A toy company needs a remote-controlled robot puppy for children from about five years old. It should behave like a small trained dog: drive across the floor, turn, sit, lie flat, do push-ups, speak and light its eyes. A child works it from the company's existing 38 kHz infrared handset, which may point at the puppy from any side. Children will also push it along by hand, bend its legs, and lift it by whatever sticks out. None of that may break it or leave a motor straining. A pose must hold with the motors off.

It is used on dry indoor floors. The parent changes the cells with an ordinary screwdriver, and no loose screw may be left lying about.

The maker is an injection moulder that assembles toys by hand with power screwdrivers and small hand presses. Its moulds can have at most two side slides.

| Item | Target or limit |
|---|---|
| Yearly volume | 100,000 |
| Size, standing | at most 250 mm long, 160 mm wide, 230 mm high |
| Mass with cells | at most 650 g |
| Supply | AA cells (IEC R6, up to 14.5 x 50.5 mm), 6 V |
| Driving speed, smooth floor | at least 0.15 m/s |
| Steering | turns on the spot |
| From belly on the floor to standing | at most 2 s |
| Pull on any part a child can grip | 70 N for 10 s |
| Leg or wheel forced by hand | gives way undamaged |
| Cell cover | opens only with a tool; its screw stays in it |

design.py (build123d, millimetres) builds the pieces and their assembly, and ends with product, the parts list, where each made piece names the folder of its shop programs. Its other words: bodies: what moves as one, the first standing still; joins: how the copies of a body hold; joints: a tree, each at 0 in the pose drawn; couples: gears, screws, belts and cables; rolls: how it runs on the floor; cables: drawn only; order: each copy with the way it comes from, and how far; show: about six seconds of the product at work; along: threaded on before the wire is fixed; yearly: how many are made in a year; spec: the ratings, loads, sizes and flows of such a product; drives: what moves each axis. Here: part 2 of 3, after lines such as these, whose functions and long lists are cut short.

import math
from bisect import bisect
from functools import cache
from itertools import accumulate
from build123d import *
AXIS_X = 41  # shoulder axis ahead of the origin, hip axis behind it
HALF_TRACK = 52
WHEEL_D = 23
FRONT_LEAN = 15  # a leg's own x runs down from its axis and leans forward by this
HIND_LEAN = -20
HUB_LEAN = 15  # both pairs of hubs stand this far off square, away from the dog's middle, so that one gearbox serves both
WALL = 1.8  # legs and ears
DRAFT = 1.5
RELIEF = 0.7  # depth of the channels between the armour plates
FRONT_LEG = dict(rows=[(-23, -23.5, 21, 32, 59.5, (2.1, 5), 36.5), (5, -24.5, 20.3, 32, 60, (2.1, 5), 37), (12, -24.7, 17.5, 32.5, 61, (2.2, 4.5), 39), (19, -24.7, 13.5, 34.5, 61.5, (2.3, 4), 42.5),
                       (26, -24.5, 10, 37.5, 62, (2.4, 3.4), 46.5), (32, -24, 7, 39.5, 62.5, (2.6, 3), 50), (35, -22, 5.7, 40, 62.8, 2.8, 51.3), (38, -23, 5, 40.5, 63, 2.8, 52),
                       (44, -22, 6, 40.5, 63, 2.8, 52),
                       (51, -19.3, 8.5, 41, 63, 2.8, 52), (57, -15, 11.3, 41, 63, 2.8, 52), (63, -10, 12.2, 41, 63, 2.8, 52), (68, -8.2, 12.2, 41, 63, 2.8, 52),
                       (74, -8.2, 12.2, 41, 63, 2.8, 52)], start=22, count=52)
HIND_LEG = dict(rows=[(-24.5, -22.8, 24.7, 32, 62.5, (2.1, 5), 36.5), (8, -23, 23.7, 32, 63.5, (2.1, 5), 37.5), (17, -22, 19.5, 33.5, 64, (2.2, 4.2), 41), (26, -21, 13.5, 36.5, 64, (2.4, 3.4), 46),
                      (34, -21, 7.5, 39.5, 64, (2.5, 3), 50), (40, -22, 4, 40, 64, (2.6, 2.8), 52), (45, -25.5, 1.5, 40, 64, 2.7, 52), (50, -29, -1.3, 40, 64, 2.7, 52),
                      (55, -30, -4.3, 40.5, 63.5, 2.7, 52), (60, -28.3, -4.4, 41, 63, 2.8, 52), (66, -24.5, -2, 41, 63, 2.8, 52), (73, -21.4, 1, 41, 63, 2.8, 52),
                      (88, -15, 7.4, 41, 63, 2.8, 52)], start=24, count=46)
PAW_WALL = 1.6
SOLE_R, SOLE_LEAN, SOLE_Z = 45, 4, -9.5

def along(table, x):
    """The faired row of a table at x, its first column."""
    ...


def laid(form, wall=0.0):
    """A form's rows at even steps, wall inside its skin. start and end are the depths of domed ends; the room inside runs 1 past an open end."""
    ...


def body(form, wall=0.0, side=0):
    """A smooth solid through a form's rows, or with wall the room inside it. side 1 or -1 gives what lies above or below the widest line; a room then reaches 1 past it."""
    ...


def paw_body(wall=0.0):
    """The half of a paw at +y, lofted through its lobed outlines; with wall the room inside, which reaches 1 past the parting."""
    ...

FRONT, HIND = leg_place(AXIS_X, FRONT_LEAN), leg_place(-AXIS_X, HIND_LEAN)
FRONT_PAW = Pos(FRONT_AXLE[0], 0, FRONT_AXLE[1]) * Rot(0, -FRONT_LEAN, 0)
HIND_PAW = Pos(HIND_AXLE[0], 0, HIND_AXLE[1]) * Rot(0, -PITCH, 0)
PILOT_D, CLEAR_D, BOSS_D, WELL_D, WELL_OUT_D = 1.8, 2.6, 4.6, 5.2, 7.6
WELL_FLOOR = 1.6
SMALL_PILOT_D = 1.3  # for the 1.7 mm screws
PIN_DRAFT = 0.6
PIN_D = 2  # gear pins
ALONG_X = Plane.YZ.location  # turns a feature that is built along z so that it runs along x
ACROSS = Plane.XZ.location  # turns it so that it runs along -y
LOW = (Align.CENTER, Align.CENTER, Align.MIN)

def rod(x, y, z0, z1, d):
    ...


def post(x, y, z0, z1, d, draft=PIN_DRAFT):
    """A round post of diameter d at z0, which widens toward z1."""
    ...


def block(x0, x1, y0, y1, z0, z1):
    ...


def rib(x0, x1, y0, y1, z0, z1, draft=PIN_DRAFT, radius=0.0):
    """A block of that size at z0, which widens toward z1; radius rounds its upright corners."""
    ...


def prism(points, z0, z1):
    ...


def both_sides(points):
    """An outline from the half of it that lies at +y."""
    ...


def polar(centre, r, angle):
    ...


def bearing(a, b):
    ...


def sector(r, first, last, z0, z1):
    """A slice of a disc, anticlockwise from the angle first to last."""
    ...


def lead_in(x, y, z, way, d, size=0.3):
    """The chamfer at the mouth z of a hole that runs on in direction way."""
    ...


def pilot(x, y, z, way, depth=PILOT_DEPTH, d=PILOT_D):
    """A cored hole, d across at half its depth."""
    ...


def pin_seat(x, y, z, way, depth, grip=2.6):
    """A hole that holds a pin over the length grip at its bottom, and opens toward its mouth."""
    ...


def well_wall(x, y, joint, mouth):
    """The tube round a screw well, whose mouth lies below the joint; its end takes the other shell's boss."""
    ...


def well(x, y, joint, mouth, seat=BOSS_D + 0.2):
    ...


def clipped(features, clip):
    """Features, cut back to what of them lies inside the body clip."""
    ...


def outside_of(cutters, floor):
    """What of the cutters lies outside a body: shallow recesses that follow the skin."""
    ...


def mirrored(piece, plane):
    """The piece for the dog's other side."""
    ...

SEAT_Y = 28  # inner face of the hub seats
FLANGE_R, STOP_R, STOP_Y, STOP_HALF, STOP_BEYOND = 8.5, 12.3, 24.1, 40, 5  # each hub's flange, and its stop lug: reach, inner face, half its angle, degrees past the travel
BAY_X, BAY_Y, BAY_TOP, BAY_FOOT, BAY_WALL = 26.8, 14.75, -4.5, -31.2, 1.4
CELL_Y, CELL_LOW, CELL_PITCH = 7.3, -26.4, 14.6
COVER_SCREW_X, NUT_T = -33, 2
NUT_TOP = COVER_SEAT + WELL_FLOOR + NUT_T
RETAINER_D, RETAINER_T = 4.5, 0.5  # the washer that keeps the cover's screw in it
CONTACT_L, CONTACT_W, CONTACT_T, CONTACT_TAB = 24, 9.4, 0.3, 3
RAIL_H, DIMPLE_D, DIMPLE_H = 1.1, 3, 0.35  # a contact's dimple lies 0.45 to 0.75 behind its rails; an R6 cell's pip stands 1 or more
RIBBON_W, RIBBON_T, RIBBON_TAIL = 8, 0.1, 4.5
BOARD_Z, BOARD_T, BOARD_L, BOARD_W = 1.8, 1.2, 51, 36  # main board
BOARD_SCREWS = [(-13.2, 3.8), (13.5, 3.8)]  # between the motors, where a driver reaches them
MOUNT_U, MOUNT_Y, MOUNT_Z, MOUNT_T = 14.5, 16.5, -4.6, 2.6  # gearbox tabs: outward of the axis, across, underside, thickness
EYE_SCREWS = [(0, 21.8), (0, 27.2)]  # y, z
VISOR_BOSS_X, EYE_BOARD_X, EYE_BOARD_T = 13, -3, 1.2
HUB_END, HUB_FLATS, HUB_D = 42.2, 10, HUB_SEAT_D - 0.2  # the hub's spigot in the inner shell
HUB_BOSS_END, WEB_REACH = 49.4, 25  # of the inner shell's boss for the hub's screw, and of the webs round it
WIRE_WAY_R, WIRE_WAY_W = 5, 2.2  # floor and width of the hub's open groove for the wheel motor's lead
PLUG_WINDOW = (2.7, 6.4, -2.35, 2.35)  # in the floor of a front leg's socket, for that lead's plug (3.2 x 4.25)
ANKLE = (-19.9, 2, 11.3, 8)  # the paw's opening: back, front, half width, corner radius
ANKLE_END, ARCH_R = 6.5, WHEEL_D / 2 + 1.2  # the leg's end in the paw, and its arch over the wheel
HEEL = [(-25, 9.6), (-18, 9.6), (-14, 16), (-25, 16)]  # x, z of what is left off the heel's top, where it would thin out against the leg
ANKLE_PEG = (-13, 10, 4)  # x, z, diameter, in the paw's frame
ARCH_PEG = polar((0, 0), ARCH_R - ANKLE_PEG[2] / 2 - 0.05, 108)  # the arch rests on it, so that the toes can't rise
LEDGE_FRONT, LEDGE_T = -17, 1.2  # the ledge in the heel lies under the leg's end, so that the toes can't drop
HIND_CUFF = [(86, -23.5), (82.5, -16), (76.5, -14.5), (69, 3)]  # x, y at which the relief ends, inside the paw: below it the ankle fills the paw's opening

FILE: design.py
LEGS = dict(
    front=dict(form=FRONT_LEG, place=FRONT, paw=FRONT_PAW, hub=Rot(0, 0, HUB_LEAN - FRONT_LEAN), screws=[(-15.5, -1, 45), (14, -13, 48), (21, 3, 48)],  # x, y, z of the joint
               discs=[(32.9, -5.5, 17, 64.3, 68, 9.5), (0, -2.4, 7.2, 60.5, 45, 4)],  # x, y, diameter, face, angle and length of the slot
               channels=[[(-25, -7.5), (-14.6, -4.3), (-6.4, 0.2), (2.3, 4.8), (6.2, 3.9), (6.2, -1.3), (8, -8.1), (10, -11.2), (12.8, -13.8), (18.1, -16.7), (20, -27), (39.5, -27), (34, -13), (34, -2),
                          (39.3, 4), (40, 12), (13, 23), (7.5, 10.4), (1.3, 11.6), (-9.8, 5.8), (-17.2, 2), (-25, 0),
                          (-25, -2.8), (-16.3, -0.2), (-8.5, 3.9), (1.6, 9.1), (6.4, 8.2), (6, 6.5), (2, 7.2), (-7.7, 2.1), (-15.5, -2), (-25, -4.6)],
                         [(38, -7), (42.1, -7.6), (49, -9.7), (56.2, -14.9), (59, -19), (61.5, -16), (58.3, -11.7), (50.9, -6), (42.3, -3.2), (38, -3)]],
               waist=[(20, -27), (39.5, -27), (34, -13), (34, -2), (39.3, 4), (40, 12), (13, 23), (11.5, 15), (18.1, -16.7)], nib=(2, -1)),  # the relief round the inner shell; x and side of the nib on the rim
    hind=dict(form=HIND_LEG, place=HIND, paw=HIND_PAW, hub=Rot(0, 0, -HUB_LEAN - HIND_LEAN), screws=[(-15.5, 1, 47), (16, 4, 51), (52, -16, 54)],
              discs=[(29.1, -11.2, 17.5, 66, 85, 9.5)],
              channels=[[(-26, -0.1), (-16.1, 0.5), (-15.4, -2.6), (-13.7, -4.9), (-11.2, -6.4), (-8.3, -6.7), (-6, -6), (-4.3, -4.3), (-2.9, 0), (1.4, -0.1), (6.4, -7.3), (24, -6.7), (32, -5), (35.4, 2.2), (35.7, 11),
                         (33.6, 11), (33.2, 2.7), (29.2, -2), (11.1, -2.3), (4.2, 6.3), (-7.3, 6.8), (-7.4, -0.5), (-8.3, -2.2), (-10.7, -2.4), (-11.8, -0.8), (-12.3, 6.9), (-26, 6)],
                        [(35, -14), (41.1, -16.4), (53.3, -23.4), (63.1, -18.5), (66, -30), *HIND_CUFF, (55.7, 0), (55.8, -10.7), (61.2, -13.9), (53, -18.2), (40.5, -11.9), (35, -10)]],
              waist=[(63.1, -18.5), (66, -30), *HIND_CUFF, (55.7, 0), (55.8, -10.7)], nib=(-3, 1)))


def ankle_place(leg):
    """The paw's side view (x toward the toes, y up) in the leg's frame, at z = 0."""
    return leg["place"].inverse() * leg["paw"] * ACROSS


def ankle_cuts(leg):
    """The leg ends inside the paw, clear of the wheel, with a hole for the paw's peg."""
    return [ankle_place(leg) * cut for cut in (block(-35, 20, -25, ANKLE_END, 30, 70), rod(0, 0, 30, 70, 2 * ARCH_R), rod(*ANKLE_PEG[:2], 30, 70, ANKLE_PEG[2] + 0.2))]


def case_posts(leg, way):
    """Posts on a front leg's shell, whose tips stand in the wheel drive's case."""
    face = HALF_TRACK + way * (CASE_HALF + 0.05)
    return [ankle_place(leg) * pin for x, y in CASE_SEATS for pin in (post(x, y, face, face + way * 7, BOSS_D), post(x, y, face - way * 1.2, face + way * 0.5, 2.2, 2))]


def idler_room(leg, way):
    """Relief for the idler's teeth in the back of a front ankle. Both shells have it, as the same wheel drive lies in the left and the right leg"""
    floor = HALF_TRACK + way * (GEAR_LANE[1] + IDLER_GAP)
    return ankle_place(leg) * post(*PAW_PIN_2, floor, HALF_TRACK - way, MODULE * (IDLER_TEETH + 2) + 2 * IDLER_GAP)


def channel(points, side=1, margin=0.0):
    """The room between two armour plates, with draft toward that side: it lies margin outside this outline at the middle of the paws' track."""
    grow = side * 20 * math.tan(math.radians(PIN_DRAFT))
    turn = math.copysign(1, sum(a[0] * b[1] - b[0] * a[1] for a, b in zip(points, points[1:] + points[:1])))
    normals = [Vector(b[1] - a[1], a[0] - b[0]).normalized() * turn for a, b in zip(points, points[1:] + points[:1])]
    mitres = [(a + b) / (1 + a.dot(b)) for a, b in zip(normals[-1:] + normals, normals)]
    return Solid.make_loft([Wire.make_polygon([Vector(*p, HALF_TRACK + 20 * way) + m * (margin + grow * way) for p, m in zip(points, mitres)]) for way in (-1, 1)], ruled=True)


def nib(form, x, side):
    """The small tab that stands out from a leg's rim."""
    _, back, front, mid = along([(*row[:3], row[6]) for row in laid(form)], x)
    edge = front if side > 0 else back
    return rib(x - 1.8, x + 1.8, edge - side * 1.2, edge + side * 0.7, mid + 2.8, mid + 0.1, 3)


def leg_outer(name):
    leg = LEGS[name]
    form = leg["form"]
    inside = [post(x, y, joint, 70, BOSS_D) for x, y, joint in leg["screws"]] + (case_posts(leg, 1) if name == "front" else [])
    x, y, d, face, *_ = leg["discs"][0]
    with BuildPart() as shell:
        add(body(form, 0, 1))
        add(outside_of([channel(points) for points in leg["channels"]], body(form, RELIEF, 1)), mode=Mode.SUBTRACT)
        add([nib(form, *leg["nib"]), *(post(x, y, face, 52, d, 1.5) for x, y, d, face, *_ in leg["discs"])])
        add(outside_of([body(form, WALL, 1), post(x, y, face - 2.2, 47, d - 2 * WALL, 1.5)], inside), mode=Mode.SUBTRACT)
        for x, y, d, face, angle, length in leg["discs"]:
            with BuildSketch(Plane((x, y, face))):
                Rectangle(length, length / 4 + 0.2, rotation=angle)
            extrude(amount=-0.9, mode=Mode.SUBTRACT)
        if name == "front":
            add(idler_room(leg, 1), mode=Mode.SUBTRACT)
        add(ankle_cuts(leg) + [hole for x, y, joint in leg["screws"] for hole in pilot(x, y, joint, 1, 7.1)], mode=Mode.SUBTRACT)
    return shell.part


def double_d(d, flats, z0, z1):
    """A round post with two flats, of that size at z0, which widens toward z1."""
    return post(0, 0, z0, z1, d) & rib(-d, d, -flats / 2, flats / 2, z0, z1)


def leg_inner(name):
    leg = LEGS[name]
    form = leg["form"]
    socket = [leg["hub"] * double_d(HUB_D + 2 * WALL, HUB_FLATS + 2 * WALL, HUB_END + WELL_FLOOR, 28), post(0, 0, HUB_BOSS_END, HUB_END + 1, BOSS_D)]
    webs = [Rot(0, 0, bearing((0, 0), (x, y))) * rib(5, math.hypot(x, y), -0.55, 0.55, HUB_END + WELL_FLOOR - 0.2, 28)
            for x, y, _ in leg["screws"] if x < WEB_REACH]  # take a sideways load from the socket to the screws, and so into the deep outer shell
    inside = [well_wall(x, y, joint, 28) for x, y, joint in leg["screws"]] + socket + webs + (case_posts(leg, -1) if name == "front" else [])
    with BuildPart() as shell:
        add(body(form, 0, -1))
        add(outside_of(channel(leg["waist"], -1), body(form, RELIEF, -1)), mode=Mode.SUBTRACT)
        add(body(form, WALL + RELIEF, -1), mode=Mode.SUBTRACT)
        add(outside_of(body(form, WALL, -1), channel(leg["waist"], -1, WALL)), mode=Mode.SUBTRACT)  # the wall keeps its thickness behind the relief
        add(clipped(inside, body(form, WALL / 2)))
        add([leg["hub"] * double_d(HUB_D, HUB_FLATS + 0.05, HUB_END, 28), *pilot(0, 0, HUB_END, 1)], mode=Mode.SUBTRACT)
        if name == "front":
            add(rib(*PLUG_WINDOW, HUB_END - 1, HUB_END + WELL_FLOOR + 1, radius=0.5), mode=Mode.SUBTRACT)
            add(idler_room(leg, -1), mode=Mode.SUBTRACT)
        add(ankle_cuts(leg) + [cut for x, y, joint in leg["screws"] for cut in well(x, y, joint, 28)], mode=Mode.SUBTRACT)
    return shell.part


@cache
def make_right_front_leg_outer():
    return leg_outer("front")


@cache
def make_right_front_leg_inner():
    return leg_inner("front")


@cache
def make_right_hind_leg_outer():
    return leg_outer("hind")


@cache
def make_right_hind_leg_inner():
    return leg_inner("hind")


def make_left_front_leg_outer():
    return mirrored(make_right_front_leg_outer(), Plane.XY)


def make_left_front_leg_inner():
    return mirrored(make_right_front_leg_inner(), Plane.XY)


def make_left_hind_leg_outer():
    return mirrored(make_right_hind_leg_outer(), Plane.XY)


def make_left_hind_leg_inner():
    return mirrored(make_right_hind_leg_inner(), Plane.XY)


SHAFT_AF, SHAFT_END = 5.5, 38.5  # hexagon cross shaft
HUB_START, HUB_FLANGE, HUB_BOSS_D, JOURNAL_END = 21.5, 26.4, 10.2, 31.6
HUB_GRIP = 3  # the hexagon is parallel over this length, and has draft from there to its mouth
HUB_MIDDLE = HUB_FLANGE + 0.5  # the draft runs both ways from here


def hexagon(flats, z0, z1):
    return prism([(flats / math.sqrt(3) * math.cos(k * math.pi / 3), flats / math.sqrt(3) * math.sin(k * math.pi / 3)) for k in range(6)], z0, z1)


def make_leg_hub():
    """Its flange and stop lug lie inside the torso, its journal in the seam, its spigot in the leg. Its screw goes in through the hexagon, and the wheel motor's lead is laid in its groove."""
    half = WIRE_WAY_W / 2
    with BuildPart() as hub:
        add([rod(0, 0, HUB_FLANGE, SEAT_Y - 0.2, 2 * FLANGE_R), post(0, 0, HUB_START, HUB_FLANGE, HUB_BOSS_D), post(0, 0, JOURNAL_END, SEAT_Y - 0.3, HUB_D - 0.06),
             double_d(HUB_D - 0.3, HUB_FLATS - 0.05, HUB_END, JOURNAL_END - 0.1)])
        add(sector(STOP_R, 180 - STOP_HALF, 180 + STOP_HALF, STOP_Y, STOP_Y + 3) - rod(0, 0, 20, 30, 13))
        chamfer(hub.edges().group_by(Axis.Z)[-1], 0.4)
        add([rib(WIRE_WAY_R + 0.25, 10, -half, half, HUB_MIDDLE, z) for z in (HUB_FLANGE - 1, HUB_END + 1)], mode=Mode.SUBTRACT)
        add(rib(-10, -WIRE_WAY_R, -half, half, JOURNAL_END + 0.3, HUB_END + 1), mode=Mode.SUBTRACT)  # keeps the wall even
        add(hexagon(SHAFT_AF + 0.05, SHAFT_END - HUB_GRIP, SHAFT_END + 0.1), mode=Mode.SUBTRACT)
        with BuildSketch(Plane.XY.offset(SHAFT_END - HUB_GRIP)):
            RegularPolygon(SHAFT_AF / 2 + 0.025, 6, major_radius=False)
        extrude(amount=HUB_START - SHAFT_END + HUB_GRIP, taper=-0.5, mode=Mode.SUBTRACT)
        add([lead_in(0, 0, HUB_START, 1, SHAFT_AF, 0.55), post(0, 0, HUB_END - WELL_FLOOR, SHAFT_END, WELL_D), post(0, 0, HUB_END + 1, SHAFT_END, CLEAR_D - 0.05)], mode=Mode.SUBTRACT)
    return hub.part


# ---------------------------------------------------------------- Paws
AXLE_D, AXLE_BORE, AXLE_L = 3.5, 2.5, 16  # steel tube
TOE_PEG = (16, 1)  # x, z
INSTEP = dict(rows=[(-5, -12.2, 12.2, 0, 21.2, 2.8, 8.5), (13, -12.2, 12.2, 0, 20.6, 2.8, 8.5)], end=12, count=20)
INSTEP_BACK = -1
LUG = (7.5, 10.5, 11.7, 8.5, 9.8)  # the instep's lugs: x0, x1, y, z0, z1


def rocker(inset):
    """The cone that the sole of the half at +y lies on."""
    return ACROSS * post(*polar((0, 0), SOLE_Z + SOLE_R, 90 - SOLE_LEAN), -25, 3, 2 * (SOLE_R - inset - 25 * math.tan(math.radians(DRAFT))), DRAFT)


def ankle_opening(gap):
    back, front, half, radius = ANKLE
    with BuildPart() as opening:
        with BuildSketch(Plane(((back + front) / 2, 0, ANKLE_END - 0.1 - gap))):
            RectangleRounded(front - back + 2 * gap, 2 * half + 2 * gap, radius)
        extrude(amount=20)
    return opening.part


def instep_window(gap=0.0):
    x, _, half, *_, base = INSTEP["rows"][-1]
    with BuildPart() as window:
        with BuildSketch(Plane((x - INSTEP["end"], 0, base - 0.1 - gap))):
            Ellipse(INSTEP["end"] + 0.12 + gap, half + 0.12 + gap)
        extrude(amount=14)
        add(block(-20, INSTEP_BACK - 0.1 - gap, -15, 15, 0, 30), mode=Mode.SUBTRACT)
    return window.part


def wheel_slots(gap=0.0):
    """Room for the tyre and for the wheel's gear."""
    return [ACROSS * rod(0, 0, -2.9 - gap, 1, WHEEL_D + 1.2 + 2 * gap), ACROSS * rod(0, 0, -5.3 - gap, 1, 16.7 + 2 * gap)]


def paw_half(inner):
    """The half at +y: with the screw's well if it is an inner half, else with the boss."""
    back, front, y, low, high = LUG
    end = AXLE_L / 2
    inside = [rib(back - 1.3, front + 1.3, low - 1.3, high + 1.3, -10.3, -20), well_wall(0, 0, -end, -20) if inner else post(0, 0, 1 - end, -20, 6), post(*TOE_PEG, 0, -20, BOSS_D)]
    seats = [*(post(*peg, -7.2, -18, ANKLE_PEG[2] - 0.1) for peg in (ANKLE_PEG[:2], ARCH_PEG)), rib(-25, LEDGE_FRONT, ANKLE_END - LEDGE_T - 0.08, ANKLE_END - 0.08, 0, -18, 0.5)]  # for the ankle
    with BuildPart() as pad:  # the oval rim under the sole
        with BuildSketch(Plane.XY.offset(SOLE_Z - 1)):
            Ellipse(13, 9.5)
            split(bisect_by=Plane.XZ, keep=Keep.BOTTOM)
        extrude(amount=4.6)
        add(rocker(0), mode=Mode.INTERSECT)
    with BuildPart() as paw:
        add(paw_body() & rocker(0.6))
        add(pad.part)
        add(outside_of(paw_body(PAW_WALL) & rocker(0.3 + PAW_WALL), [ACROSS * feature for feature in inside]), mode=Mode.SUBTRACT)
        add(instep_window(), mode=Mode.SUBTRACT)
        add([ankle_opening(0), ACROSS * prism(HEEL, -20, 1), *wheel_slots(), block(back - 0.1, front + 0.1, 5, y + 0.15, low - 0.05, high + 0.1)], mode=Mode.SUBTRACT)
        add(clipped([ACROSS * seat for seat in seats], paw_body(PAW_WALL / 2)))
        if inner:
            add(ACROSS * post(*TOE_PEG, 2.5, -0.5, 1.9, 1))
            add([ACROSS * cut for cut in well(0, 0, -end, -22, AXLE_D + 0.05)], mode=Mode.SUBTRACT)
        else:
            add([ACROSS * cut for cut in (post(0, 0, -end, 1.1 - end, AXLE_D + 0.05, 12), *pilot(0, 0, -end, -1, 7), *pilot(*TOE_PEG, 0, -1, 3, 2.1))], mode=Mode.SUBTRACT)
    return paw.part


@cache
def make_right_paw_inner():
    return paw_half(True)


@cache
def make_left_paw_outer():
    return paw_half(False)


def make_left_paw_inner():
    return mirrored(make_right_paw_inner(), Plane.XZ)


def make_right_paw_outer():
    return mirrored(make_left_paw_outer(), Plane.XZ)


def make_instep():
    back, front, y, low, high = LUG
    with BuildPart() as instep:
        add(body(INSTEP, 0, 1))
        add(block(back, front, -y, y, low + 0.02, high))
        add([body(INSTEP, 1.4, 1), ankle_opening(0.05), block(-8, INSTEP_BACK, -15, 15, 5, 30)], mode=Mode.SUBTRACT)
    return instep.part


def make_axle():
    with BuildPart() as axle:
        Cylinder(AXLE_D / 2, AXLE_L)
        Hole(AXLE_BORE / 2)
    return axle.part


def make_roller():
    with BuildPart() as roller:
        with BuildSketch(Plane.XZ):
            with BuildLine():
                bore, hub, rim, half = AXLE_D / 2 + 0.1, 3.1, WHEEL_D / 2, AXLE_L / 2 - 1.25
                Polyline((rim - 0.6, 2.4), (rim - 2.2, 2.4), (rim - 2.3, 0.8), (hub + 0.1, 0.8), (hub, half), (bore + 0.3, half), (bore, half - 0.3), (bore, 0))
                mirror(about=Plane.XZ)
                ThreePointArc((rim - 0.6, 2.4), (rim, 0), (rim - 0.6, -2.4))
            make_face()
        revolve(axis=Axis.Z)
    return roller.part


# ---------------------------------------------------------------- Gears: involute, 20 degrees
MODULE, LAST_MODULE = 0.5, 0.7
SHIFT = 0.3  # pinions of 10 and 11 teeth are shifted out by this many modules, their wheels in
ROOT_ROUND = 0.5  # height of the round at the bottom of each gap, in modules
BACKLASH = 0.05  # taken off each tooth
LEAD = math.pi * MODULE  # of the single-start, right-hand worms
GEAR_BORE = PIN_D + 0.1


def gear_outline(module, teeth, shift=0.0):
    """A tooth lies on +x."""
    pitch, angle = module * teeth / 2, math.radians(20)
    base, root, tip = pitch * math.cos(angle), pitch - module * (1.25 - shift), pitch + module * (1 + shift - 0.2 * (shift > 0))
    thick = module * (math.pi / 2 + 2 * shift * math.tan(angle)) - BACKLASH

    def flank(r):
        roll = math.acos(min(base / r, 1))
        return thick / 2 / pitch + math.tan(angle) - angle - math.tan(roll) + roll

    def point(r, turn):
        return r * math.cos(turn), r * math.sin(turn)

    neck = root + ROOT_ROUND * module
    foot, edges = max(base, neck), []
    for k in range(teeth):
        middle, step = 2 * math.pi * k / teeth, 2 * math.pi / teeth
        up, down = ([point(r, middle + way * flank(r)) for r in (foot, (foot + tip) / 2, tip)] for way in (-1, 1))
        left, right = middle + flank(foot), middle + step - flank(foot)
        edges += [Edge.make_three_point_arc(*up), Edge.make_line(up[2], down[2]), Edge.make_three_point_arc(*reversed(down)),
                  Edge.make_three_point_arc(point(neck, left), point(root, middle + step / 2), point(neck, right))]
        edges += [Edge.make_line(point(foot, turn), point(neck, turn)) for turn in (left, right) if foot > neck]
    return Face(Wire(edges))


def toothed(module, teeth, shift, z0, z1):
    return Solid.extrude(Pos(0, 0, z0) * gear_outline(module, teeth, shift), (0, 0, z1 - z0))


def worm(pitch_d, length, bore):
    """From z = 0 up; at z = 0 the thread's crest lies on +x."""
    root, tip = pitch_d / 2 - 1.25 * MODULE, pitch_d / 2 + MODULE

    def half(r):
        return 2 * math.pi / LEAD * (LEAD / 4 - BACKLASH / 2 - (r - pitch_d / 2) * math.tan(math.radians(20)))

    def point(r, turn):
        return r * math.cos(turn), r * math.sin(turn)

    radii = [root + (tip - root) * k / 6 for k in range(7)]
    cross = Face(Wire([Edge.make_spline([point(r, -half(r)) for r in radii]), Edge.make_three_point_arc(point(tip, -half(tip)), (tip, 0), point(tip, half(tip))),
                       Edge.make_spline([point(r, half(r)) for r in reversed(radii)]), Edge.make_three_point_arc(point(root, half(root)), (-root, 0), point(root, -half(root)))]))
    turn = Solid.extrude_linear_with_rotation(cross, (0, 0, 0), (0, 0, LEAD / 2), 180)
    with BuildPart() as piece:
        add([Pos(0, 0, k * LEAD / 2) * Rot(0, 0, 180 * k) * turn for k in range(round(2 * length / LEAD))])
        with BuildSketch(Plane.XZ):
            ends = [(bore / 2, 0.02), (root + 0.1, 0.02), (tip + 0.3, 0.6)]
            Polygon(*ends, *((r, length - z) for r, z in reversed(ends)), align=None)
        revolve(axis=Axis.Z, mode=Mode.INTERSECT)
    return piece.part


def meeting(a, reach_a, b, reach_b, way):
    """The point at those distances from a and b, to the left (1) or right (-1) of the line from a to b."""
    span = math.dist(a, b)
    return polar(a, reach_a, bearing(a, b) + way * math.degrees(math.acos((reach_a**2 + span**2 - reach_b**2) / (2 * reach_a * span))))


def meshed(a, teeth_a, turn_a, b, teeth_b):
    """How far the gear at b is turned when it meshes with the one at a."""
    line = bearing(a, b)
    return line + 180 - 180 / teeth_b - (turn_a - line) * teeth_a / teeth_b


def worm_place(middle, way, length, wheel, teeth, turn):
    """A worm about middle, its own z along the angle way, turned so that its thread lies between the wheel's teeth."""
    frame = Pos(*middle) * Rot(0, 0, way) * Location(Plane((-length / 2, 0, 0), x_dir=(0, 1, 0), z_dir=(1, 0, 0)))
    left = math.sin(math.radians(bearing(middle, wheel) - way)) > 0
    tooth = length / 2 + (1 if left else -1) * math.radians(turn - bearing(wheel, middle)) * MODULE * teeth / 2
    return frame * Rot(0, 0, (0 if left else 180) - 360 * (tooth + LEAD / 2) / LEAD)


# ---------------------------------------------------------------- Leg gearbox: x outward from the cross shaft, y up, z along the shaft
WORM_PITCH_D, WORM_L, WORM_BORE, WORM_AT = 6, 4 * LEAD, 1.9, (12, 18.5)  # pressed on the knurl of the 2 mm shaft
WORM_WHEEL_TEETH, PINION_TEETH, SECOND_TEETH, THIRD_TEETH, LAST_PINION_TEETH, OUTPUT_TEETH = 22, 10, 28, 30, 11, 28
LEG_RATIO = WORM_WHEEL_TEETH * SECOND_TEETH / PINION_TEETH * THIRD_TEETH / PINION_TEETH * OUTPUT_TEETH / LAST_PINION_TEETH  # 470
PIN_1 = (WORM_AT[0], WORM_AT[1] - (WORM_PITCH_D + MODULE * WORM_WHEEL_TEETH) / 2)
PIN_2 = polar(PIN_1, MODULE * (PINION_TEETH + SECOND_TEETH) / 2, -77)
PIN_3 = meeting((0, 0), LAST_MODULE * (LAST_PINION_TEETH + OUTPUT_TEETH) / 2, PIN_2, MODULE * (PINION_TEETH + THIRD_TEETH) / 2, -1)
GEAR_SPANS = [(PIN_1, -1.3, 9.4), (PIN_2, -1.6, 9), (PIN_3, -9.1, 5.2)]  # each gear's ends along its pin
GEAR_STEPS = (1.9, 5.6, -1.2)  # where its wheel and its pinion meet
BOX_IN, BOX_WALL, PIP = 10.3, 1.5, 1.5  # half the inside width, the wall, the pin bosses outside it
BOX_OUT = BOX_IN + BOX_WALL
BOX_PIN_L = 24
BOX_EARS = [(-13.5, 6.4), (0, -15), (9.3, 26.8)]
BOX_LUG = 2.4
MOTOR_D, MOTOR_FLATS, MOTOR_L, MOTOR_FACE = 20.1, 15.1, 25, 5  # 130-size can
BUSH_D, BUSH_FACE, BUSH_END = 8.2, 9.1, 12.2
CLUTCH_FACE, OUTPUT_FRONT, SLEEVE_END = -8.7, -2.4, 0.4
CLUTCH_R, CLUTCH_TEETH, CLUTCH_LIFT, CLUTCH_FLANK = 7.2, 8, 0.8, 50
SPRING_WIRE, SPRING_D, SPRING_COILS, SPRING_FREE = 1.3, 11, 3.5, 17  # 50 N shut, 57 N lifted: greased, the clutch slips at about 0.66 N m
SPRING_L = BUSH_FACE - OUTPUT_FRONT
SENSOR_Z, SENSOR_T, SENSOR_R = BOX_OUT + PIP, 1, 10.8  # the position board
SENSOR_SCREWS, SENSOR_PILOT = [(-9.5, 8), (4.8, -11.5)], 4.7
SENSOR_PADS = [(x, 13) for x in (-2.4, 0, 2.4)]  # for the three leads
CARRIER_Z, CARRIER_T, CARRIER_END = 16.5, 1.4, 20.4
CLIP_T, CLIP_GROOVE, CLIP_D = 0.7, 5, 11  # DIN 6799 5
CLIPS = (-BUSH_END - CLIP_T, CARRIER_END)  # the spring's force closes through the shaft between these two
WIPER_X, FINGER_PITCH = 6.3, 2.2  # the wiper's middle line and the distance between its fingers
WIPER_T, WIPER_FINGER, WIPER_BEND, WIPER_FREE = 0.15, 7.5, 16, 4  # the fingers are bent 4 degrees further than they sit, and give 0.55
WIPER_HOLES, WIPER_HOLE_D = [(WIPER_X, -5.9), (WIPER_X, -2.9)], (1.9, 1.4)  # for its screw and for a peg


def make_leg_worm():
    return worm(WORM_PITCH_D, WORM_L, WORM_BORE)


def make_worm_wheel():
    _, back, front = GEAR_SPANS[0]
    with BuildPart() as gear:
        add([toothed(MODULE, WORM_WHEEL_TEETH, 0, back, GEAR_STEPS[0]), toothed(MODULE, PINION_TEETH, SHIFT, GEAR_STEPS[0], front)])
        Hole(GEAR_BORE / 2)
    return gear.part


def make_second_gear():
    _, back, front = GEAR_SPANS[1]
    with BuildPart() as gear:
        add([toothed(MODULE, PINION_TEETH, SHIFT, back, GEAR_STEPS[1]), toothed(MODULE, SECOND_TEETH, -SHIFT, GEAR_STEPS[1], front)])
        Hole(GEAR_BORE / 2)
    return gear.part


def recess(inner_d, outer_d, floor, mouth):
    """The ring that is cored out between a wheel's hub and its rim."""
    return post(0, 0, floor, mouth, outer_d) - post(0, 0, mouth + 0.1, floor - 0.1, inner_d)


def make_third_gear():
    _, back, front = GEAR_SPANS[2]
    with BuildPart() as gear:
        add([toothed(LAST_MODULE, LAST_PINION_TEETH, SHIFT, back, GEAR_STEPS[2]), toothed(MODULE, THIRD_TEETH, -SHIFT, GEAR_STEPS[2], front)])
        add(recess(5.4, 10, GEAR_STEPS[2] + 2.2, front + 0.1), mode=Mode.SUBTRACT)
        Hole(GEAR_BORE / 2)
    return gear.part


def clutch_teeth(play):
    """Radial ridges on the clutch hub's disc; with play, the notches for them in the output gear."""
    top, run = 0.4 + play, (CLUTCH_LIFT + 0.1) / math.tan(math.radians(CLUTCH_FLANK))
    outline = [(-top - run, CLUTCH_FACE - 0.1), (top + run, CLUTCH_FACE - 0.1), (top, CLUTCH_FACE + CLUTCH_LIFT + play), (-top, CLUTCH_FACE + CLUTCH_LIFT + play)]
    ridge = ALONG_X * prism(outline, 5.3 - 10 * play, CLUTCH_R - 0.2 + 10 * play)
    return [Rot(0, 0, 360 * k / CLUTCH_TEETH) * ridge for k in range(CLUTCH_TEETH)]


def make_output_gear():
    """It runs loose on the clutch hub's round sleeve; the spring holds its notches on the ridges, and it lifts off them when a leg is forced."""
    with BuildPart() as gear:
        add(toothed(LAST_MODULE, OUTPUT_TEETH, -SHIFT, CLUTCH_FACE + 0.02, OUTPUT_FRONT))
        add([recess(SPRING_D + 0.1, 13.8, CLUTCH_FACE + 2.6, OUTPUT_FRONT + 0.1), *clutch_teeth(0.03)], mode=Mode.SUBTRACT)
        Hole(BUSH_D / 2 + 0.1)
    return gear.part


def make_clutch_hub():
    """Keyed to the hexagon over its whole length: the journal in the case, the ridged disc and the output gear's sleeve."""
    with BuildPart() as hub:
        with BuildSketch(Plane.XZ):
            r, back = BUSH_D / 2, 0.15 - BOX_IN
            Polygon((0, -BUSH_END), (r - 0.3, -BUSH_END), (r, 0.3 - BUSH_END), (r, back), (CLUTCH_R, back), (CLUTCH_R, CLUTCH_FACE), (r, CLUTCH_FACE), (r - 0.08, SLEEVE_END - 0.3),
                    (r - 0.4, SLEEVE_END), (0, SLEEVE_END), align=None)
        revolve(axis=Axis.Z)
        add(clutch_teeth(0))
        add(hexagon(SHAFT_AF + 0.05, -BUSH_END - 1, SLEEVE_END + 1), mode=Mode.SUBTRACT)
    return hub.part


def make_shaft_bush():
    """Makes the hexagon round where it runs in the lid, and seats the spring."""
    with BuildPart() as bush:
        with BuildSketch(Plane.XZ):
            r = BUSH_D / 2
            Polygon((0, 6.9), (r - 0.3, 6.9), (r, 7.2), (r, BUSH_FACE), (SPRING_D / 2 + 0.2, BUSH_FACE), (SPRING_D / 2 + 0.2, BOX_IN - 0.15), (r, BOX_IN - 0.15), (r, BUSH_END - 0.3), (r - 0.3, BUSH_END), (0, BUSH_END), align=None)
        revolve(axis=Axis.Z)
        add(hexagon(SHAFT_AF + 0.05, 6, 13), mode=Mode.SUBTRACT)
    return bush.part


def make_clutch_spring():
    with BuildPart() as spring:
        Cylinder(SPRING_D / 2, SPRING_L, align=LOW)
        Hole(SPRING_D / 2 - SPRING_WIRE)
    return spring.part


SHAFT_GROOVE_W, SHAFT_TIP_D = 0.8, 4.9


def make_cross_shaft():
    with BuildPart() as shaft:
        with BuildSketch(Plane.XZ):
            r = 0.6 * SHAFT_AF
            Polygon(*both_sides([(0, SHAFT_END), (SHAFT_TIP_D / 2, SHAFT_END), (r, SHAFT_END - r + SHAFT_TIP_D / 2)])[::-1], align=None)
            with Locations(*((CLIP_GROOVE / 2, z + CLIP_T / 2) for z in CLIPS)):
                Rectangle(r, SHAFT_GROOVE_W, align=(Align.MIN, Align.CENTER), mode=Mode.SUBTRACT)
        revolve(axis=Axis.Z)
        add(hexagon(SHAFT_AF, -SHAFT_END - 1, SHAFT_END + 1), mode=Mode.INTERSECT)
    return shaft.part

def make_wiper_carrier():
    """The clutch spring presses it against its circlip, so it has no end play on the shaft."""
    with BuildPart() as carrier:
        add([rod(0, 0, CARRIER_Z, CARRIER_Z + CARRIER_T, 22), post(0, 0, CARRIER_END, CARRIER_Z, BUSH_D), post(0, 0, BUSH_END, CARRIER_Z, BUSH_D)])
        add([post(*WIPER_HOLES[0], CARRIER_END, CARRIER_Z + 1, 3.6), post(*WIPER_HOLES[1], CARRIER_Z - 1, CARRIER_Z, 1.2)])
        add([hexagon(SHAFT_AF + 0.05, 12, 22), rod(*WIPER_HOLES[0], CARRIER_Z - 1, CARRIER_END + 1, SMALL_PILOT_D)], mode=Mode.SUBTRACT)
    return carrier.part


def bent_leaf(x0, x1, y, length, angle, t, radius):
    """A leaf between x0 and x1 that leaves a sheet (z = 0 to t) at y toward +y and is bent up; length counts from the end of the bend."""
    a = math.radians(angle)
    arc = [[(y + r * math.sin(a * k / 2), t + radius - r * math.cos(a * k / 2)) for k in range(3)] for r in (radius, radius + t)]
    tips = [(p[2][0] + length * math.cos(a), p[2][1] + length * math.sin(a)) for p in arc]
    with BuildPart() as leaf:
        with BuildSketch(Plane.YZ.offset(x0)):
            with BuildLine():
                for points in arc:
                    ThreePointArc(*points)
                Polyline(arc[0][2], *tips, arc[1][2])
                Line(arc[0][0], arc[1][0])
            make_face()
        extrude(amount=x1 - x0)
    return leaf.part


WIPER_PLATE_W, WIPER_BACK, WIPER_ROOT, WIPER_W, LEAF_R = 4, -7.6, -1.5, 1.2, 1  # its plate's width and ends, a finger's width, inside radius of the bends
FINGERS = [WIPER_X + side * FINGER_PITCH / 2 for side in (-1, 1)]
TRACKS = [math.hypot(x, WIPER_ROOT + WIPER_FINGER) for x in FINGERS]  # radii of the segments and of the common ring
STANDING = HUB_LEAN - 90  # how far the cross shaft is turned in its gearbox when the dog stands


def make_wiper():
    """Two fingers that join the common ring to a tap of the resistor ladder; z = 0 lies on the carrier."""
    with BuildPart() as wiper:
        with BuildSketch():
            with Locations((WIPER_X, (WIPER_BACK + WIPER_ROOT) / 2)):
                RectangleRounded(WIPER_PLATE_W, WIPER_ROOT - WIPER_BACK, 0.35)
            for hole, d in zip(WIPER_HOLES, WIPER_HOLE_D):
                with Locations(hole):
                    Circle(d / 2, mode=Mode.SUBTRACT)
        extrude(amount=WIPER_T)
        add([bent_leaf(x - WIPER_W / 2, x + WIPER_W / 2, WIPER_ROOT, WIPER_FINGER, WIPER_BEND, WIPER_T, LEAF_R) for x in FINGERS])
    return wiper.part


def make_position_board():
    with BuildPart() as board:
        with BuildSketch():
            Circle(SENSOR_R)
            RectangleRounded(11, 15, 1, align=(Align.CENTER, Align.MIN))
            with Locations(*SENSOR_SCREWS):
                Circle(2.8)
            with Locations(*SENSOR_SCREWS):
                Circle(1, mode=Mode.SUBTRACT)
            Circle(BUSH_D / 2 + 0.6, mode=Mode.SUBTRACT)
        extrude(amount=SENSOR_T)
    return board.part


def gearbox_body(grow, way, start=0.0):
    """The gear and motor chambers of the half on side way, grow outside their inner faces."""
    floor, start = way * (BOX_IN + grow), -way * start
    circles = [((0, 0), 10.7), (PIN_3, 8.25), (PIN_2, 7.75), (PIN_1, 6.4)]
    low, high = WORM_AT[1] - MOTOR_FLATS / 2, WORM_AT[1] + MOTOR_FLATS / 2
    boxes = [(MOTOR_FACE - MOTOR_L - 0.1, MOTOR_FACE, low, high, 0), (-5.5, MOTOR_FACE + BOX_WALL + 0.5, 7, low + 2.5, 0), (MOTOR_FACE + BOX_WALL, WORM_AT[0] + 5.6, 11, WORM_AT[1] + 4, 1.5)]
    return [post(*at, floor, start, 2 * (r + grow)) for at, r in circles] + [rib(x0 - grow, x1 + grow, y0 - grow, y1 + grow, floor, start, radius=r + grow) for x0, x1, y0, y1, r in boxes]


def motor_window(way):
    """For the motor's rear bearing and terminals."""
    return rib(MOTOR_FACE - MOTOR_L - 3, MOTOR_FACE - MOTOR_L + 1, WORM_AT[1] - 3.2, WORM_AT[1] + 3.2, way * 7.6, -way)


def gearbox_half(way):
    """way -1: the half with the pilot holes; way 1: the lid, which carries the position board."""
    ear_top = BOX_LUG if way > 0 else -8.5
    with BuildPart() as half:
        add(gearbox_body(BOX_WALL, way))
        add([post(*at, ear_top, 0, 5.4) for at in BOX_EARS] + [post(*polar(at, 2, bearing(at, (2, 8))), ear_top, 0, 4.4) for at in BOX_EARS])
        add([post(*at, way * (BOX_OUT + PIP), way * BOX_IN, 4.2) for at, *_ in GEAR_SPANS])
        add(rib(MOUNT_U - 3, MOUNT_U + 3, MOUNT_Z + 0.05, MOUNT_Z + MOUNT_T - 0.05, way * (MOUNT_Y + 3), way * (BOX_OUT - 0.5), 0.5))
        foot = -COVER_SCREW_X - AXIS_X  # at the hips it stands 0.15 over the belly cover's nut, and is notched for the screw's tip
        add(rib(foot - 3, foot + 3, NUT_TOP + 0.15, -5, way * 1.3, 0) - block(foot - 1.5, foot + 1.5, NUT_TOP - 1, NUT_TOP + 1, -2, 2))
        if way > 0:
            add([post(*at, SENSOR_Z, 0, 3.6) for at in SENSOR_SCREWS])
        add(outside_of(gearbox_body(0, way, 0.5), [post(*at, ends[way > 0] + way * 0.2, way * 12, 4) for at, *ends in GEAR_SPANS]), mode=Mode.SUBTRACT)
        add([rod(0, 0, -14, 14, BUSH_D + 0.2), ALONG_X * rod(WORM_AT[1], 0, MOTOR_FACE - 1, MOTOR_FACE + 2, 6.2), motor_window(way)], mode=Mode.SUBTRACT)
        add([ACROSS * rod(MOUNT_U, way * MOUNT_Y, 0, 7, CLEAR_D), block(MOUNT_U - CLEAR_D / 2, MOUNT_U + CLEAR_D / 2, -7, 0, way * MOUNT_Y, way * 22)], mode=Mode.SUBTRACT)
        add([hole for at, *ends in GEAR_SPANS for hole in pin_seat(*at, ends[way > 0] + way * 0.2, way, BOX_PIN_L / 2 - abs(ends[way > 0]) - 0.1)], mode=Mode.SUBTRACT)
        if way > 0:
            add([rod(*at, -1, 4, CLEAR_D) for at in BOX_EARS] + [hole for at in SENSOR_SCREWS for hole in pilot(*at, SENSOR_Z, -1, SENSOR_PILOT, SMALL_PILOT_D)], mode=Mode.SUBTRACT)
        else:
            add([hole for at in BOX_EARS for hole in pilot(*at, 0, -1, 7)], mode=Mode.SUBTRACT)
    return half.part


def make_gearbox_case():
    return gearbox_half(-1)


def make_gearbox_lid():
    return gearbox_half(1)


# ---------------------------------------------------------------- Wheel drive: x toward the toes, y up, z along the axle
PAW_WORM_PITCH_D, PAW_WORM_L, PAW_WORM_AT, MOTOR_WAY = 4, 4.5 * LEAD, (-12.2, 17.2), 110  # the motor lies up the forearm at this angle
PAW_WORM_BORE = 0.95  # pressed on the knurl of the 1 mm shaft
WORM_GAP = 0.1  # added to the worm's centre distance, as its thread slants by 7 degrees in straight teeth: 0.07 of backlash is left
PAW_WORM_WHEEL_TEETH, IDLER_TEETH, WHEEL_TEETH = 16, 26, 30
WHEEL_RATIO = PAW_WORM_WHEEL_TEETH * WHEEL_TEETH / PINION_TEETH  # 48
PAW_PIN_1 = polar(PAW_WORM_AT, (PAW_WORM_PITCH_D + MODULE * PAW_WORM_WHEEL_TEETH) / 2 + WORM_GAP, MOTOR_WAY - 90)
PAW_PIN_2 = meeting((0, 0), MODULE * (IDLER_TEETH + WHEEL_TEETH) / 2, PAW_PIN_1, MODULE * ((IDLER_TEETH + PINION_TEETH) / 2 + SHIFT), 1)
SMALL_MOTOR_D, SMALL_MOTOR_FLATS, SMALL_MOTOR_L, SMALL_MOTOR_FACE = 12, 10, 15, 6.2  # N20 can; its face lies this far from the worm's middle
CASE_IN, CASE_HALF, CASE_PIN_L, CASE_PIP = 5.05, 6.5, 12, 0.4
CASE_PIN_FOOT = CASE_HALF - CASE_PIN_L  # the pins are pressed down to here in the case's bosses, and capped holes in the lid keep them there
PIN_PRESS, AXLE_PRESS = 0.02, 0.035  # 1 %, which ABS bears without crazing
GEAR_LANE = (3.2, 4.95)  # 0.7 clear of the worm's crest and of the wheel's flange
IDLER_GAP = 0.5  # between the idler's teeth and the leg's shells
GEAR_FEET, END_PLAY = (-1.5, -2.3, -3.3), 0.1  # where worm wheel, idler and wheel stand on their bosses
IDLER_GATE_R, WHEEL_GATE_R, GATE_GROOVE = 3.2, 3.9, 0.45  # where idler and wheel gear are gated, and how deep the lid is grooved there
TYRE_W, RIM_D, RIM_KEYS, KEY_D, RIM_FLANGE = 3.8, WHEEL_D - 4.4, 6, 1.4, 0.6
WHEEL_HUB_D, WHEEL_HUB_END, WHEEL_BORE, SPOKE_TOP = 6, 1.45, AXLE_D + 0.1, -0.8
# The wheel's three pawls lie in the notches of its gear, and lift out at 0.035 to 0.07 N m when a child turns it; the motor gives 0.028.
PAWLS, PAWL_T, NOTCHES, STAR_R, PAWL_LIFT, NOTCH_FLANK = 3, 0.85, 12, 4.65, 0.35, 50
CASE_SEATS = [polar(PAW_WORM_AT, run, MOTOR_WAY) for run in (10, 18)]
CASE_SCREW = polar(PAW_WORM_AT, SMALL_MOTOR_FACE + SMALL_MOTOR_L + 3.4, MOTOR_WAY)
UP_THE_ARM = Pos(*PAW_WORM_AT) * Rot(0, 0, MOTOR_WAY)  # x along the motor's axis


def make_paw_worm():
    return worm(PAW_WORM_PITCH_D, PAW_WORM_L, PAW_WORM_BORE)


def make_paw_worm_wheel():
    with BuildPart() as gear:
        add([toothed(MODULE, PAW_WORM_WHEEL_TEETH, 0, GEAR_FEET[0], 2.3), toothed(MODULE, PINION_TEETH, SHIFT, 2.3, GEAR_LANE[1])])
        add([rod(0, 0, -6, 6, GEAR_BORE), lead_in(0, 0, GEAR_FEET[0], 1, GEAR_BORE)], mode=Mode.SUBTRACT)
    return gear.part


def make_idler():
    """Its sleeve keeps it upright on its pin and holds its teeth above the worm."""
    with BuildPart() as gear:
        add([toothed(MODULE, IDLER_TEETH, 0, *GEAR_LANE), post(0, 0, GEAR_FEET[1], GEAR_LANE[0], 3.7)])
        add([rod(0, 0, -6, 6, GEAR_BORE), lead_in(0, 0, GEAR_FEET[1], 1, GEAR_BORE)], mode=Mode.SUBTRACT)
    return gear.part


def rim_keys():
    """Ribs across the rim, which drive the tyre."""
    return [Rot(0, 0, 360 * k / RIM_KEYS) * post(RIM_D / 2 - 0.1, 0, -TYRE_W / 2 + 0.4, TYRE_W / 2, KEY_D) for k in range(RIM_KEYS)]


def detent(play, z0, z1):
    """A pawl's nose, on +x; with play, a notch for it."""
    tip, top, run = STAR_R - PAWL_LIFT - play, 0.15 + play, (PAWL_LIFT + 0.2) / math.tan(math.radians(NOTCH_FLANK))
    return prism(both_sides([(tip, top), (STAR_R + 0.2, top + run)]), z0, z1)


def make_wheel():
    """It runs on the axle beside its gear; the flange keeps the tyre off the idler."""
    rim, half, hub, arm = RIM_D / 2, TYRE_W / 2, WHEEL_HUB_D / 2, STAR_R + 0.1
    with BuildPart() as wheel:
        with BuildSketch(Plane.XZ):
            Polygon((rim - 1.2, -half), (rim - 0.3, -half), (rim, 0.3 - half), (rim, half), (rim + 0.8, half), (rim + 0.8, half + RIM_FLANGE), (rim - 1.1, half + RIM_FLANGE), align=None)
            Polygon((0, GEAR_FEET[2]), (hub, GEAR_FEET[2]), (hub, WHEEL_HUB_END - 0.3), (hub - 0.3, WHEEL_HUB_END), (0, WHEEL_HUB_END), align=None)
        revolve(axis=Axis.Z)
        add(rim_keys())
        pawl = [block(arm, arm + PAWL_T, -0.9, 6.9, -half, half), detent(0, -half, half), Rot(0, 0, -42) * block(hub - 0.6, rim - 0.6, -1.2, 1.2, -half, SPOKE_TOP)]  # arm, nose and spoke
        add([Rot(0, 0, 360 * k / PAWLS) * part for k in range(PAWLS) for part in pawl])
        add([rod(0, 0, -6, 6, WHEEL_BORE), lead_in(0, 0, GEAR_FEET[2], 1, WHEEL_BORE)], mode=Mode.SUBTRACT)
    return wheel.part


def make_wheel_gear():
    """Its notched cup reaches over the wheel's hub."""
    foot = SPOKE_TOP + 0.2
    with BuildPart() as gear:
        add(rod(0, 0, foot, GEAR_LANE[0], 2 * STAR_R))
        chamfer(gear.edges().group_by(Axis.Z)[0], PAWL_LIFT + 0.1)
        add([Rot(0, 0, 360 * k / NOTCHES) * detent(0.02, foot - 1, GEAR_LANE[0]) for k in range(NOTCHES)], mode=Mode.SUBTRACT)
        add(toothed(MODULE, WHEEL_TEETH, 0, *GEAR_LANE))
        add([rod(0, 0, -6, WHEEL_HUB_END + 0.03, WHEEL_HUB_D + 0.15), rod(0, 0, -6, 6, WHEEL_BORE), lead_in(0, 0, WHEEL_HUB_END + 0.03, 1, WHEEL_BORE)], mode=Mode.SUBTRACT)
    return gear.part


def make_tyre():
    with BuildPart() as tyre:
        with BuildSketch(Plane.XZ):
            with BuildLine():
                bore, tread, half = 0.975 * RIM_D / 2, WHEEL_D / 2, TYRE_W / 2  # stretched onto the rim
                Polyline((tread - 0.6, half), (bore, half), (bore, -half), (tread - 0.6, -half))
                ThreePointArc((tread - 0.6, half), (tread, 0), (tread - 0.6, -half))
            make_face()
        revolve(axis=Axis.Z)
        with PolarLocations(RIM_D / 2 - 0.1, RIM_KEYS):
            Hole(KEY_D / 2 + 0.05)
    return tyre.part


def gate_grooves():
    """Rings in the lid, in which the stubs of the gears' gates run free."""
    floor = CASE_IN + GATE_GROOVE
    return [post(*at, floor, CASE_IN - 0.1, 2 * r + 3.2, 5) - post(*at, CASE_IN - 0.2, floor + 0.1, 2 * r - 2.1, 5) for at, r in ((PAW_PIN_2, IDLER_GATE_R), ((0, 0), WHEEL_GATE_R))]


def wheel_case_half(way):
    """way -1: the half that pins and axle are pressed into; way 1: the lid, which they locate. The paw's screw shuts the end at the axle."""
    face, back, wide = SMALL_MOTOR_FACE, SMALL_MOTOR_FACE + SMALL_MOTOR_L, SMALL_MOTOR_D / 2 + 0.05
    with BuildPart() as half:
        with BuildSketch(Plane.XY.offset(way * CASE_IN)):
            with Locations(UP_THE_ARM):
                Polygon((face - 1.2, wide + 1.2), (face - 1.2, -wide - 1.2), (back + 0.5, -wide - 1.2), (back + 5.4, -1.6), (back + 5.4, 1.6), (back + 0.5, wide + 1.2), align=None)
            Polygon((3.6, 1), (-3.6, 13), (-3.5, 20), (-7.3, 25.2), (-17.7, 21.7), (-13.5, 9.5), (-3, -2.3), align=None)
            Circle(3.9)
        extrude(amount=way * (CASE_HALF - CASE_IN))
        add([UP_THE_ARM * rib(face - 1.1, back, -wide - 1.1, wide + 1.1, 0, way * (CASE_IN + 0.1)), post(*CASE_SCREW, 0, way * (CASE_IN + 0.1), BOSS_D)])
        add([UP_THE_ARM * rib(face, back + 0.5, 0.03 - wide, wide - 0.03, way * CASE_IN, -way), UP_THE_ARM * ALONG_X * rod(0, 0, face - 2, face + 1, 4.2)], mode=Mode.SUBTRACT)
        add(UP_THE_ARM * prism([(face - 1.6, 3.4), (face + 5, wide + 1.6), (face - 1.6, wide + 1.6)], -8, 8), mode=Mode.SUBTRACT)  # clears the back of the forearm
        add(post(0, 0, way * (CASE_HALF + CASE_PIP), way * (CASE_HALF - 0.3), WHEEL_HUB_D))
        pins = list(zip((PAW_PIN_1, PAW_PIN_2), GEAR_FEET))
        if way < 0:
            add([post(0, 0, GEAR_FEET[2] - END_PLAY, -CASE_IN - 0.1, WHEEL_HUB_D + 0.4), *(post(*at, foot - END_PLAY, -CASE_IN - 0.1, 4.4) for at, foot in pins)])
            add([hole for at, foot in pins for hole in (rod(*at, CASE_PIN_FOOT, 0, PIN_D - PIN_PRESS), lead_in(*at, foot - END_PLAY, -1, PIN_D))], mode=Mode.SUBTRACT)
            add([rod(0, 0, -8, 0, AXLE_D - AXLE_PRESS), lead_in(0, 0, GEAR_FEET[2] - END_PLAY, -1, AXLE_D)], mode=Mode.SUBTRACT)
        else:
            add([post(*at, CASE_HALF + 0.8, CASE_HALF - 0.3, 3.6) for at, _ in pins])
            holes = [*((at, PIN_D + 0.04, CASE_HALF + 0.1) for at, _ in pins), ((0, 0), AXLE_D + 0.04, 8)]
            add([hole for at, d, end in holes for hole in (rod(*at, 0, end, d), lead_in(*at, CASE_IN, 1, d, 0.4))] + gate_grooves(), mode=Mode.SUBTRACT)
        add([rod(*CASE_SCREW, -8, 8, CLEAR_D if way > 0 else PILOT_D), *(rod(*at, -8, 8, 2.45) for at in CASE_SEATS)], mode=Mode.SUBTRACT)
    return half.part


def make_wheel_case():
    return wheel_case_half(-1)


def make_wheel_case_lid():
    return wheel_case_half(1)


# ---------------------------------------------------------------- Battery contacts: z = 0 lies on the bay's end wall
BARB_H, BARB_L = 0.2, 1.2  # barbs on the edges bite into the sides of the slots
BRIDGE_DIMPLES = (-CELL_PITCH / 2, CELL_PITCH / 2)
SINGLE_L, SINGLE_TAB_L = 12.4, 5
SINGLE_TOP = BAY_TOP - CELL_LOW - CELL_PITCH - 0.05  # from the upper cells' axis to the roof
TAB_HOLE, TAB_HOLE_D = (0, SINGLE_TOP + SINGLE_TAB_L - 1.5), 1.2


def barb(y):
    return [(CONTACT_W / 2, y - BARB_L / 2), (CONTACT_W / 2 + BARB_H, y), (CONTACT_W / 2, y + BARB_L / 2)]


def bridge_outline():
    """Corners (x, y) or (x, y, radius). It has barbs on all four edges, as it goes in upright or lying."""
    end = CONTACT_L / 2
    tip = [(x, end + out) for x, out in ((3 + BARB_L / 2, 0), (3, BARB_H), (3 - BARB_L / 2, 0))]
    half = [*((x, -y) for x, y in reversed(tip)), (CONTACT_W / 2, -end, 0.6), *barb(-CELL_PITCH / 2), *barb(CELL_PITCH / 2), (CONTACT_W / 2, end, 0.6), *tip]
    return half + [(-x, -y, *radius) for x, y, *radius in half]


def single_outline():
    half = [(CONTACT_W / 2, SINGLE_TOP - SINGLE_L, 0.6), *barb(-3), *barb(4), (CONTACT_W / 2, SINGLE_TOP, 0.6), (CONTACT_TAB / 2, SINGLE_TOP, 0.15), (CONTACT_TAB / 2, SINGLE_TOP + SINGLE_TAB_L, 0.6)]
    return half + [(-x, *rest) for x, *rest in reversed(half)]


def contact_plate(outline):
    with BuildSketch() as plate:
        Polygon(*(corner[:2] for corner in outline), align=None)
        for x, y, radius in (corner for corner in outline if len(corner) == 3):
            fillet(plate.vertices().sort_by_distance((x, y, 0))[0], radius)
    return plate.sketch


def dimple(y, z):
    """What is embossed on a cell's axis, above the sheet's face at z."""
    return post(0, y, z + DIMPLE_H, z, DIMPLE_D, 45)


def make_bridge_contact():
    """Joins the plus of one cell to the spring at the minus of the next."""
    with BuildPart() as contact:
        extrude(contact_plate(bridge_outline()), amount=CONTACT_T)
        add([dimple(y, CONTACT_T) for y in BRIDGE_DIMPLES])
        add([dimple(y, 0) for y in BRIDGE_DIMPLES], mode=Mode.SUBTRACT)
    return contact.part


def make_single_contact():
    """About the cell's axis; its solder tab passes up through the bay's roof."""
    with BuildPart() as contact:
        extrude(contact_plate(single_outline()), amount=CONTACT_T)
        with Locations(TAB_HOLE):
            Hole(TAB_HOLE_D / 2)
        add(dimple(0, CONTACT_T))
        add(dimple(0, 0), mode=Mode.SUBTRACT)
    return contact.part


# ---------------------------------------------------------------- Boards, bare
EYE_BOARD_W, EYE_BOARD_LOW, EYE_BOARD_HIGH, EYE_BOARD_CORNER = 42, 8.5, 30.2, 4  # its own x is the head's y, its y the head's z
# Keyed connectors by piece: series, ways, pitch, length beyond the end pins, width, height of the header, height with the plug, amperes
PLUGS = {"Supply connector": ("JST XH", 2, 2.5, 2.45, 5.75, 7, 9.8, 3), "Connector 2-way": ("JST PH", 2, 2, 1.95, 4.5, 6, 8, 2),
         **{name: ("Molex PicoBlade", ways, 1.25, 1.5, 3.2, 4.2, 5.7, 1) for name, ways in (("Small connector", 2), ("Connector 3-way", 3), ("Connector 6-way", 6))}}
# Sockets on the main board, and on the back of the eye board: x, y, piece
SOCKETS = {"supply": (13, -14.3, "Supply connector"), "right wheel": (21.5, -15, "Small connector"), "front position": (4.5, -15, "Connector 3-way"),
           "front motor": (-3.5, -15, "Connector 2-way"), "hind motor": (-11.5, -15, "Connector 2-way"), "speaker": (20.5, 15, "Connector 2-way"),
           "left wheel": (12, 15, "Small connector"), "head": (1.5, 15, "Connector 6-way"), "hind position": (-15.5, 15, "Connector 3-way")}
EYE_SOCKETS = {"loom": (-6.5, 11.5, "Connector 6-way"), "receiver": (5, 11.5, "Connector 3-way"), "microphone": (15.5, 11.5, "Small connector"), "touch": (-17, 11.5, "Small connector")}


def make_main_board():
    with BuildPart() as board:
        with BuildSketch():
            RectangleRounded(BOARD_L, BOARD_W, 1.5)
            with Locations(*BOARD_SCREWS):
                Circle(CLEAR_D / 2, mode=Mode.SUBTRACT)
        extrude(amount=BOARD_T)
    return board.part


def eye_board_outline():
    half, cut = EYE_BOARD_W / 2, EYE_BOARD_CORNER
    return [(-half, EYE_BOARD_LOW), (half, EYE_BOARD_LOW), (half, EYE_BOARD_HIGH - cut), (half - cut, EYE_BOARD_HIGH), (cut - half, EYE_BOARD_HIGH), (-half, EYE_BOARD_HIGH - cut)]


def make_eye_board():
    with BuildPart() as board:
        with BuildSketch():
            Polygon(*eye_board_outline(), align=None)
            with Locations(*EYE_SCREWS):
                Circle(CLEAR_D / 2, mode=Mode.SUBTRACT)
        extrude(amount=EYE_BOARD_T)
    return board.part


# ---------------------------------------------------------------- Bought parts
COVER_SCREW_L, COVER_SCREW_NECK = 6, 3


def screw(d, length, head_d, head_h, point):
    """A pan head with a cross recess; the origin lies under the head."""
    with BuildPart() as piece:
        with BuildSketch(Plane.XZ):
            Polygon((0, -length), (d / 2 - point * 0.5, -length), (d / 2, point - length), (d / 2, 0), (head_d / 2, 0), (head_d / 2, 0.55 * head_h), (0.33 * head_d, head_h), (0, head_h), align=None)
        revolve(axis=Axis.Z)
        with Locations((0, 0, head_h)):
            Box(0.55 * head_d, 0.12 * head_d, head_h, mode=Mode.SUBTRACT)
            Box(0.12 * head_d, 0.55 * head_d, head_h, mode=Mode.SUBTRACT)
    return piece.part


@cache
def tapping(d, length):
    return screw(d, length, 1.9 * d, 0.83 * d, 0.8 * d)


def make_cover_screw():
    """Captive: a retaining washer lies on its neck."""
    with BuildPart() as piece:
        add(screw(2.5, COVER_SCREW_L, 5, 2.1, 0.4))
        add(rod(0, 0, -COVER_SCREW_NECK, 0, 3) - rod(0, 0, -COVER_SCREW_NECK, 0, 1.8), mode=Mode.SUBTRACT)
    return piece.part


def make_retainer():
    with BuildPart() as washer:
        Cylinder(RETAINER_D / 2, RETAINER_T, align=LOW)
        Hole(1)
    return washer.part


def make_nut():
    with BuildPart() as nut:
        with BuildSketch():
            RegularPolygon(2.5, 6, major_radius=False)
            Circle(1.25, mode=Mode.SUBTRACT)
        extrude(amount=NUT_T)
    return nut.part


def dowel(length):
    with BuildPart() as pin:
        Cylinder(PIN_D / 2, length, align=LOW)
        chamfer(pin.edges().filter_by(GeomType.CIRCLE), 0.2)
    return pin.part


def make_circlip():
    with BuildPart() as clip:
        with BuildSketch():
            Circle(CLIP_D / 2)
            Circle(CLIP_GROOVE / 2, mode=Mode.SUBTRACT)
            Polygon((0, -2.1), (6, -2.9), (6, 2.9), (0, 2.1), align=None, mode=Mode.SUBTRACT)
        extrude(amount=CLIP_T)
    return clip.part


CELL_D, CELL_L = 14.3, 50.3


def make_cell():
    with BuildPart() as cell:
        with BuildSketch(Plane.XZ):
            r, can = CELL_D / 2, CELL_L - 1.2
            Polygon((0, 0), (r - 0.4, 0), (r, 0.5), (r, can - 0.5), (r - 0.4, can), (2.55, can), (2.55, CELL_L), (0, CELL_L), align=None)
        revolve(axis=Axis.Z)
    return cell.part


def make_cell_spring():
    """A conical coil as it sits behind a cell. Free it is 6 long, so it presses with 4 N on the shortest R6 cell (49.2) and 6 N on the longest."""
    with BuildPart() as spring:
        with BuildSketch(Plane.XZ):
            length = 2 * (BAY_X - CONTACT_T) - DIMPLE_H - CELL_L
            Polygon((2.8, 0), (3.4, 0), (3.4, 0.4), (1.8, length), (1.2, length), (1.2, length - 0.4), align=None)
        revolve(axis=Axis.Z)
    return spring.part


def make_ribbon():
    """Glued to the bay's left wall, it lies over both upper cells and hangs out on the right: a pull draws them out."""
    def path(inset):
        def wall(z):
            return BAY_Y + (BAY_TOP - z) * math.tan(math.radians(PIN_DRAFT)) - inset

        start, top, foot = CELL_LOW + CELL_PITCH / 2, BAY_TOP - inset, BAY_FOOT - inset
        return [(wall(start), start), (wall(top), top), (-wall(top), top), (-wall(foot), foot), (-BAY_Y - RIBBON_TAIL, foot)]

    with BuildPart() as ribbon:
        with BuildSketch(Plane.YZ):
            Polygon(*path(0), *reversed(path(RIBBON_T)), align=None)
        extrude(amount=RIBBON_W / 2, both=True)
    return ribbon.part
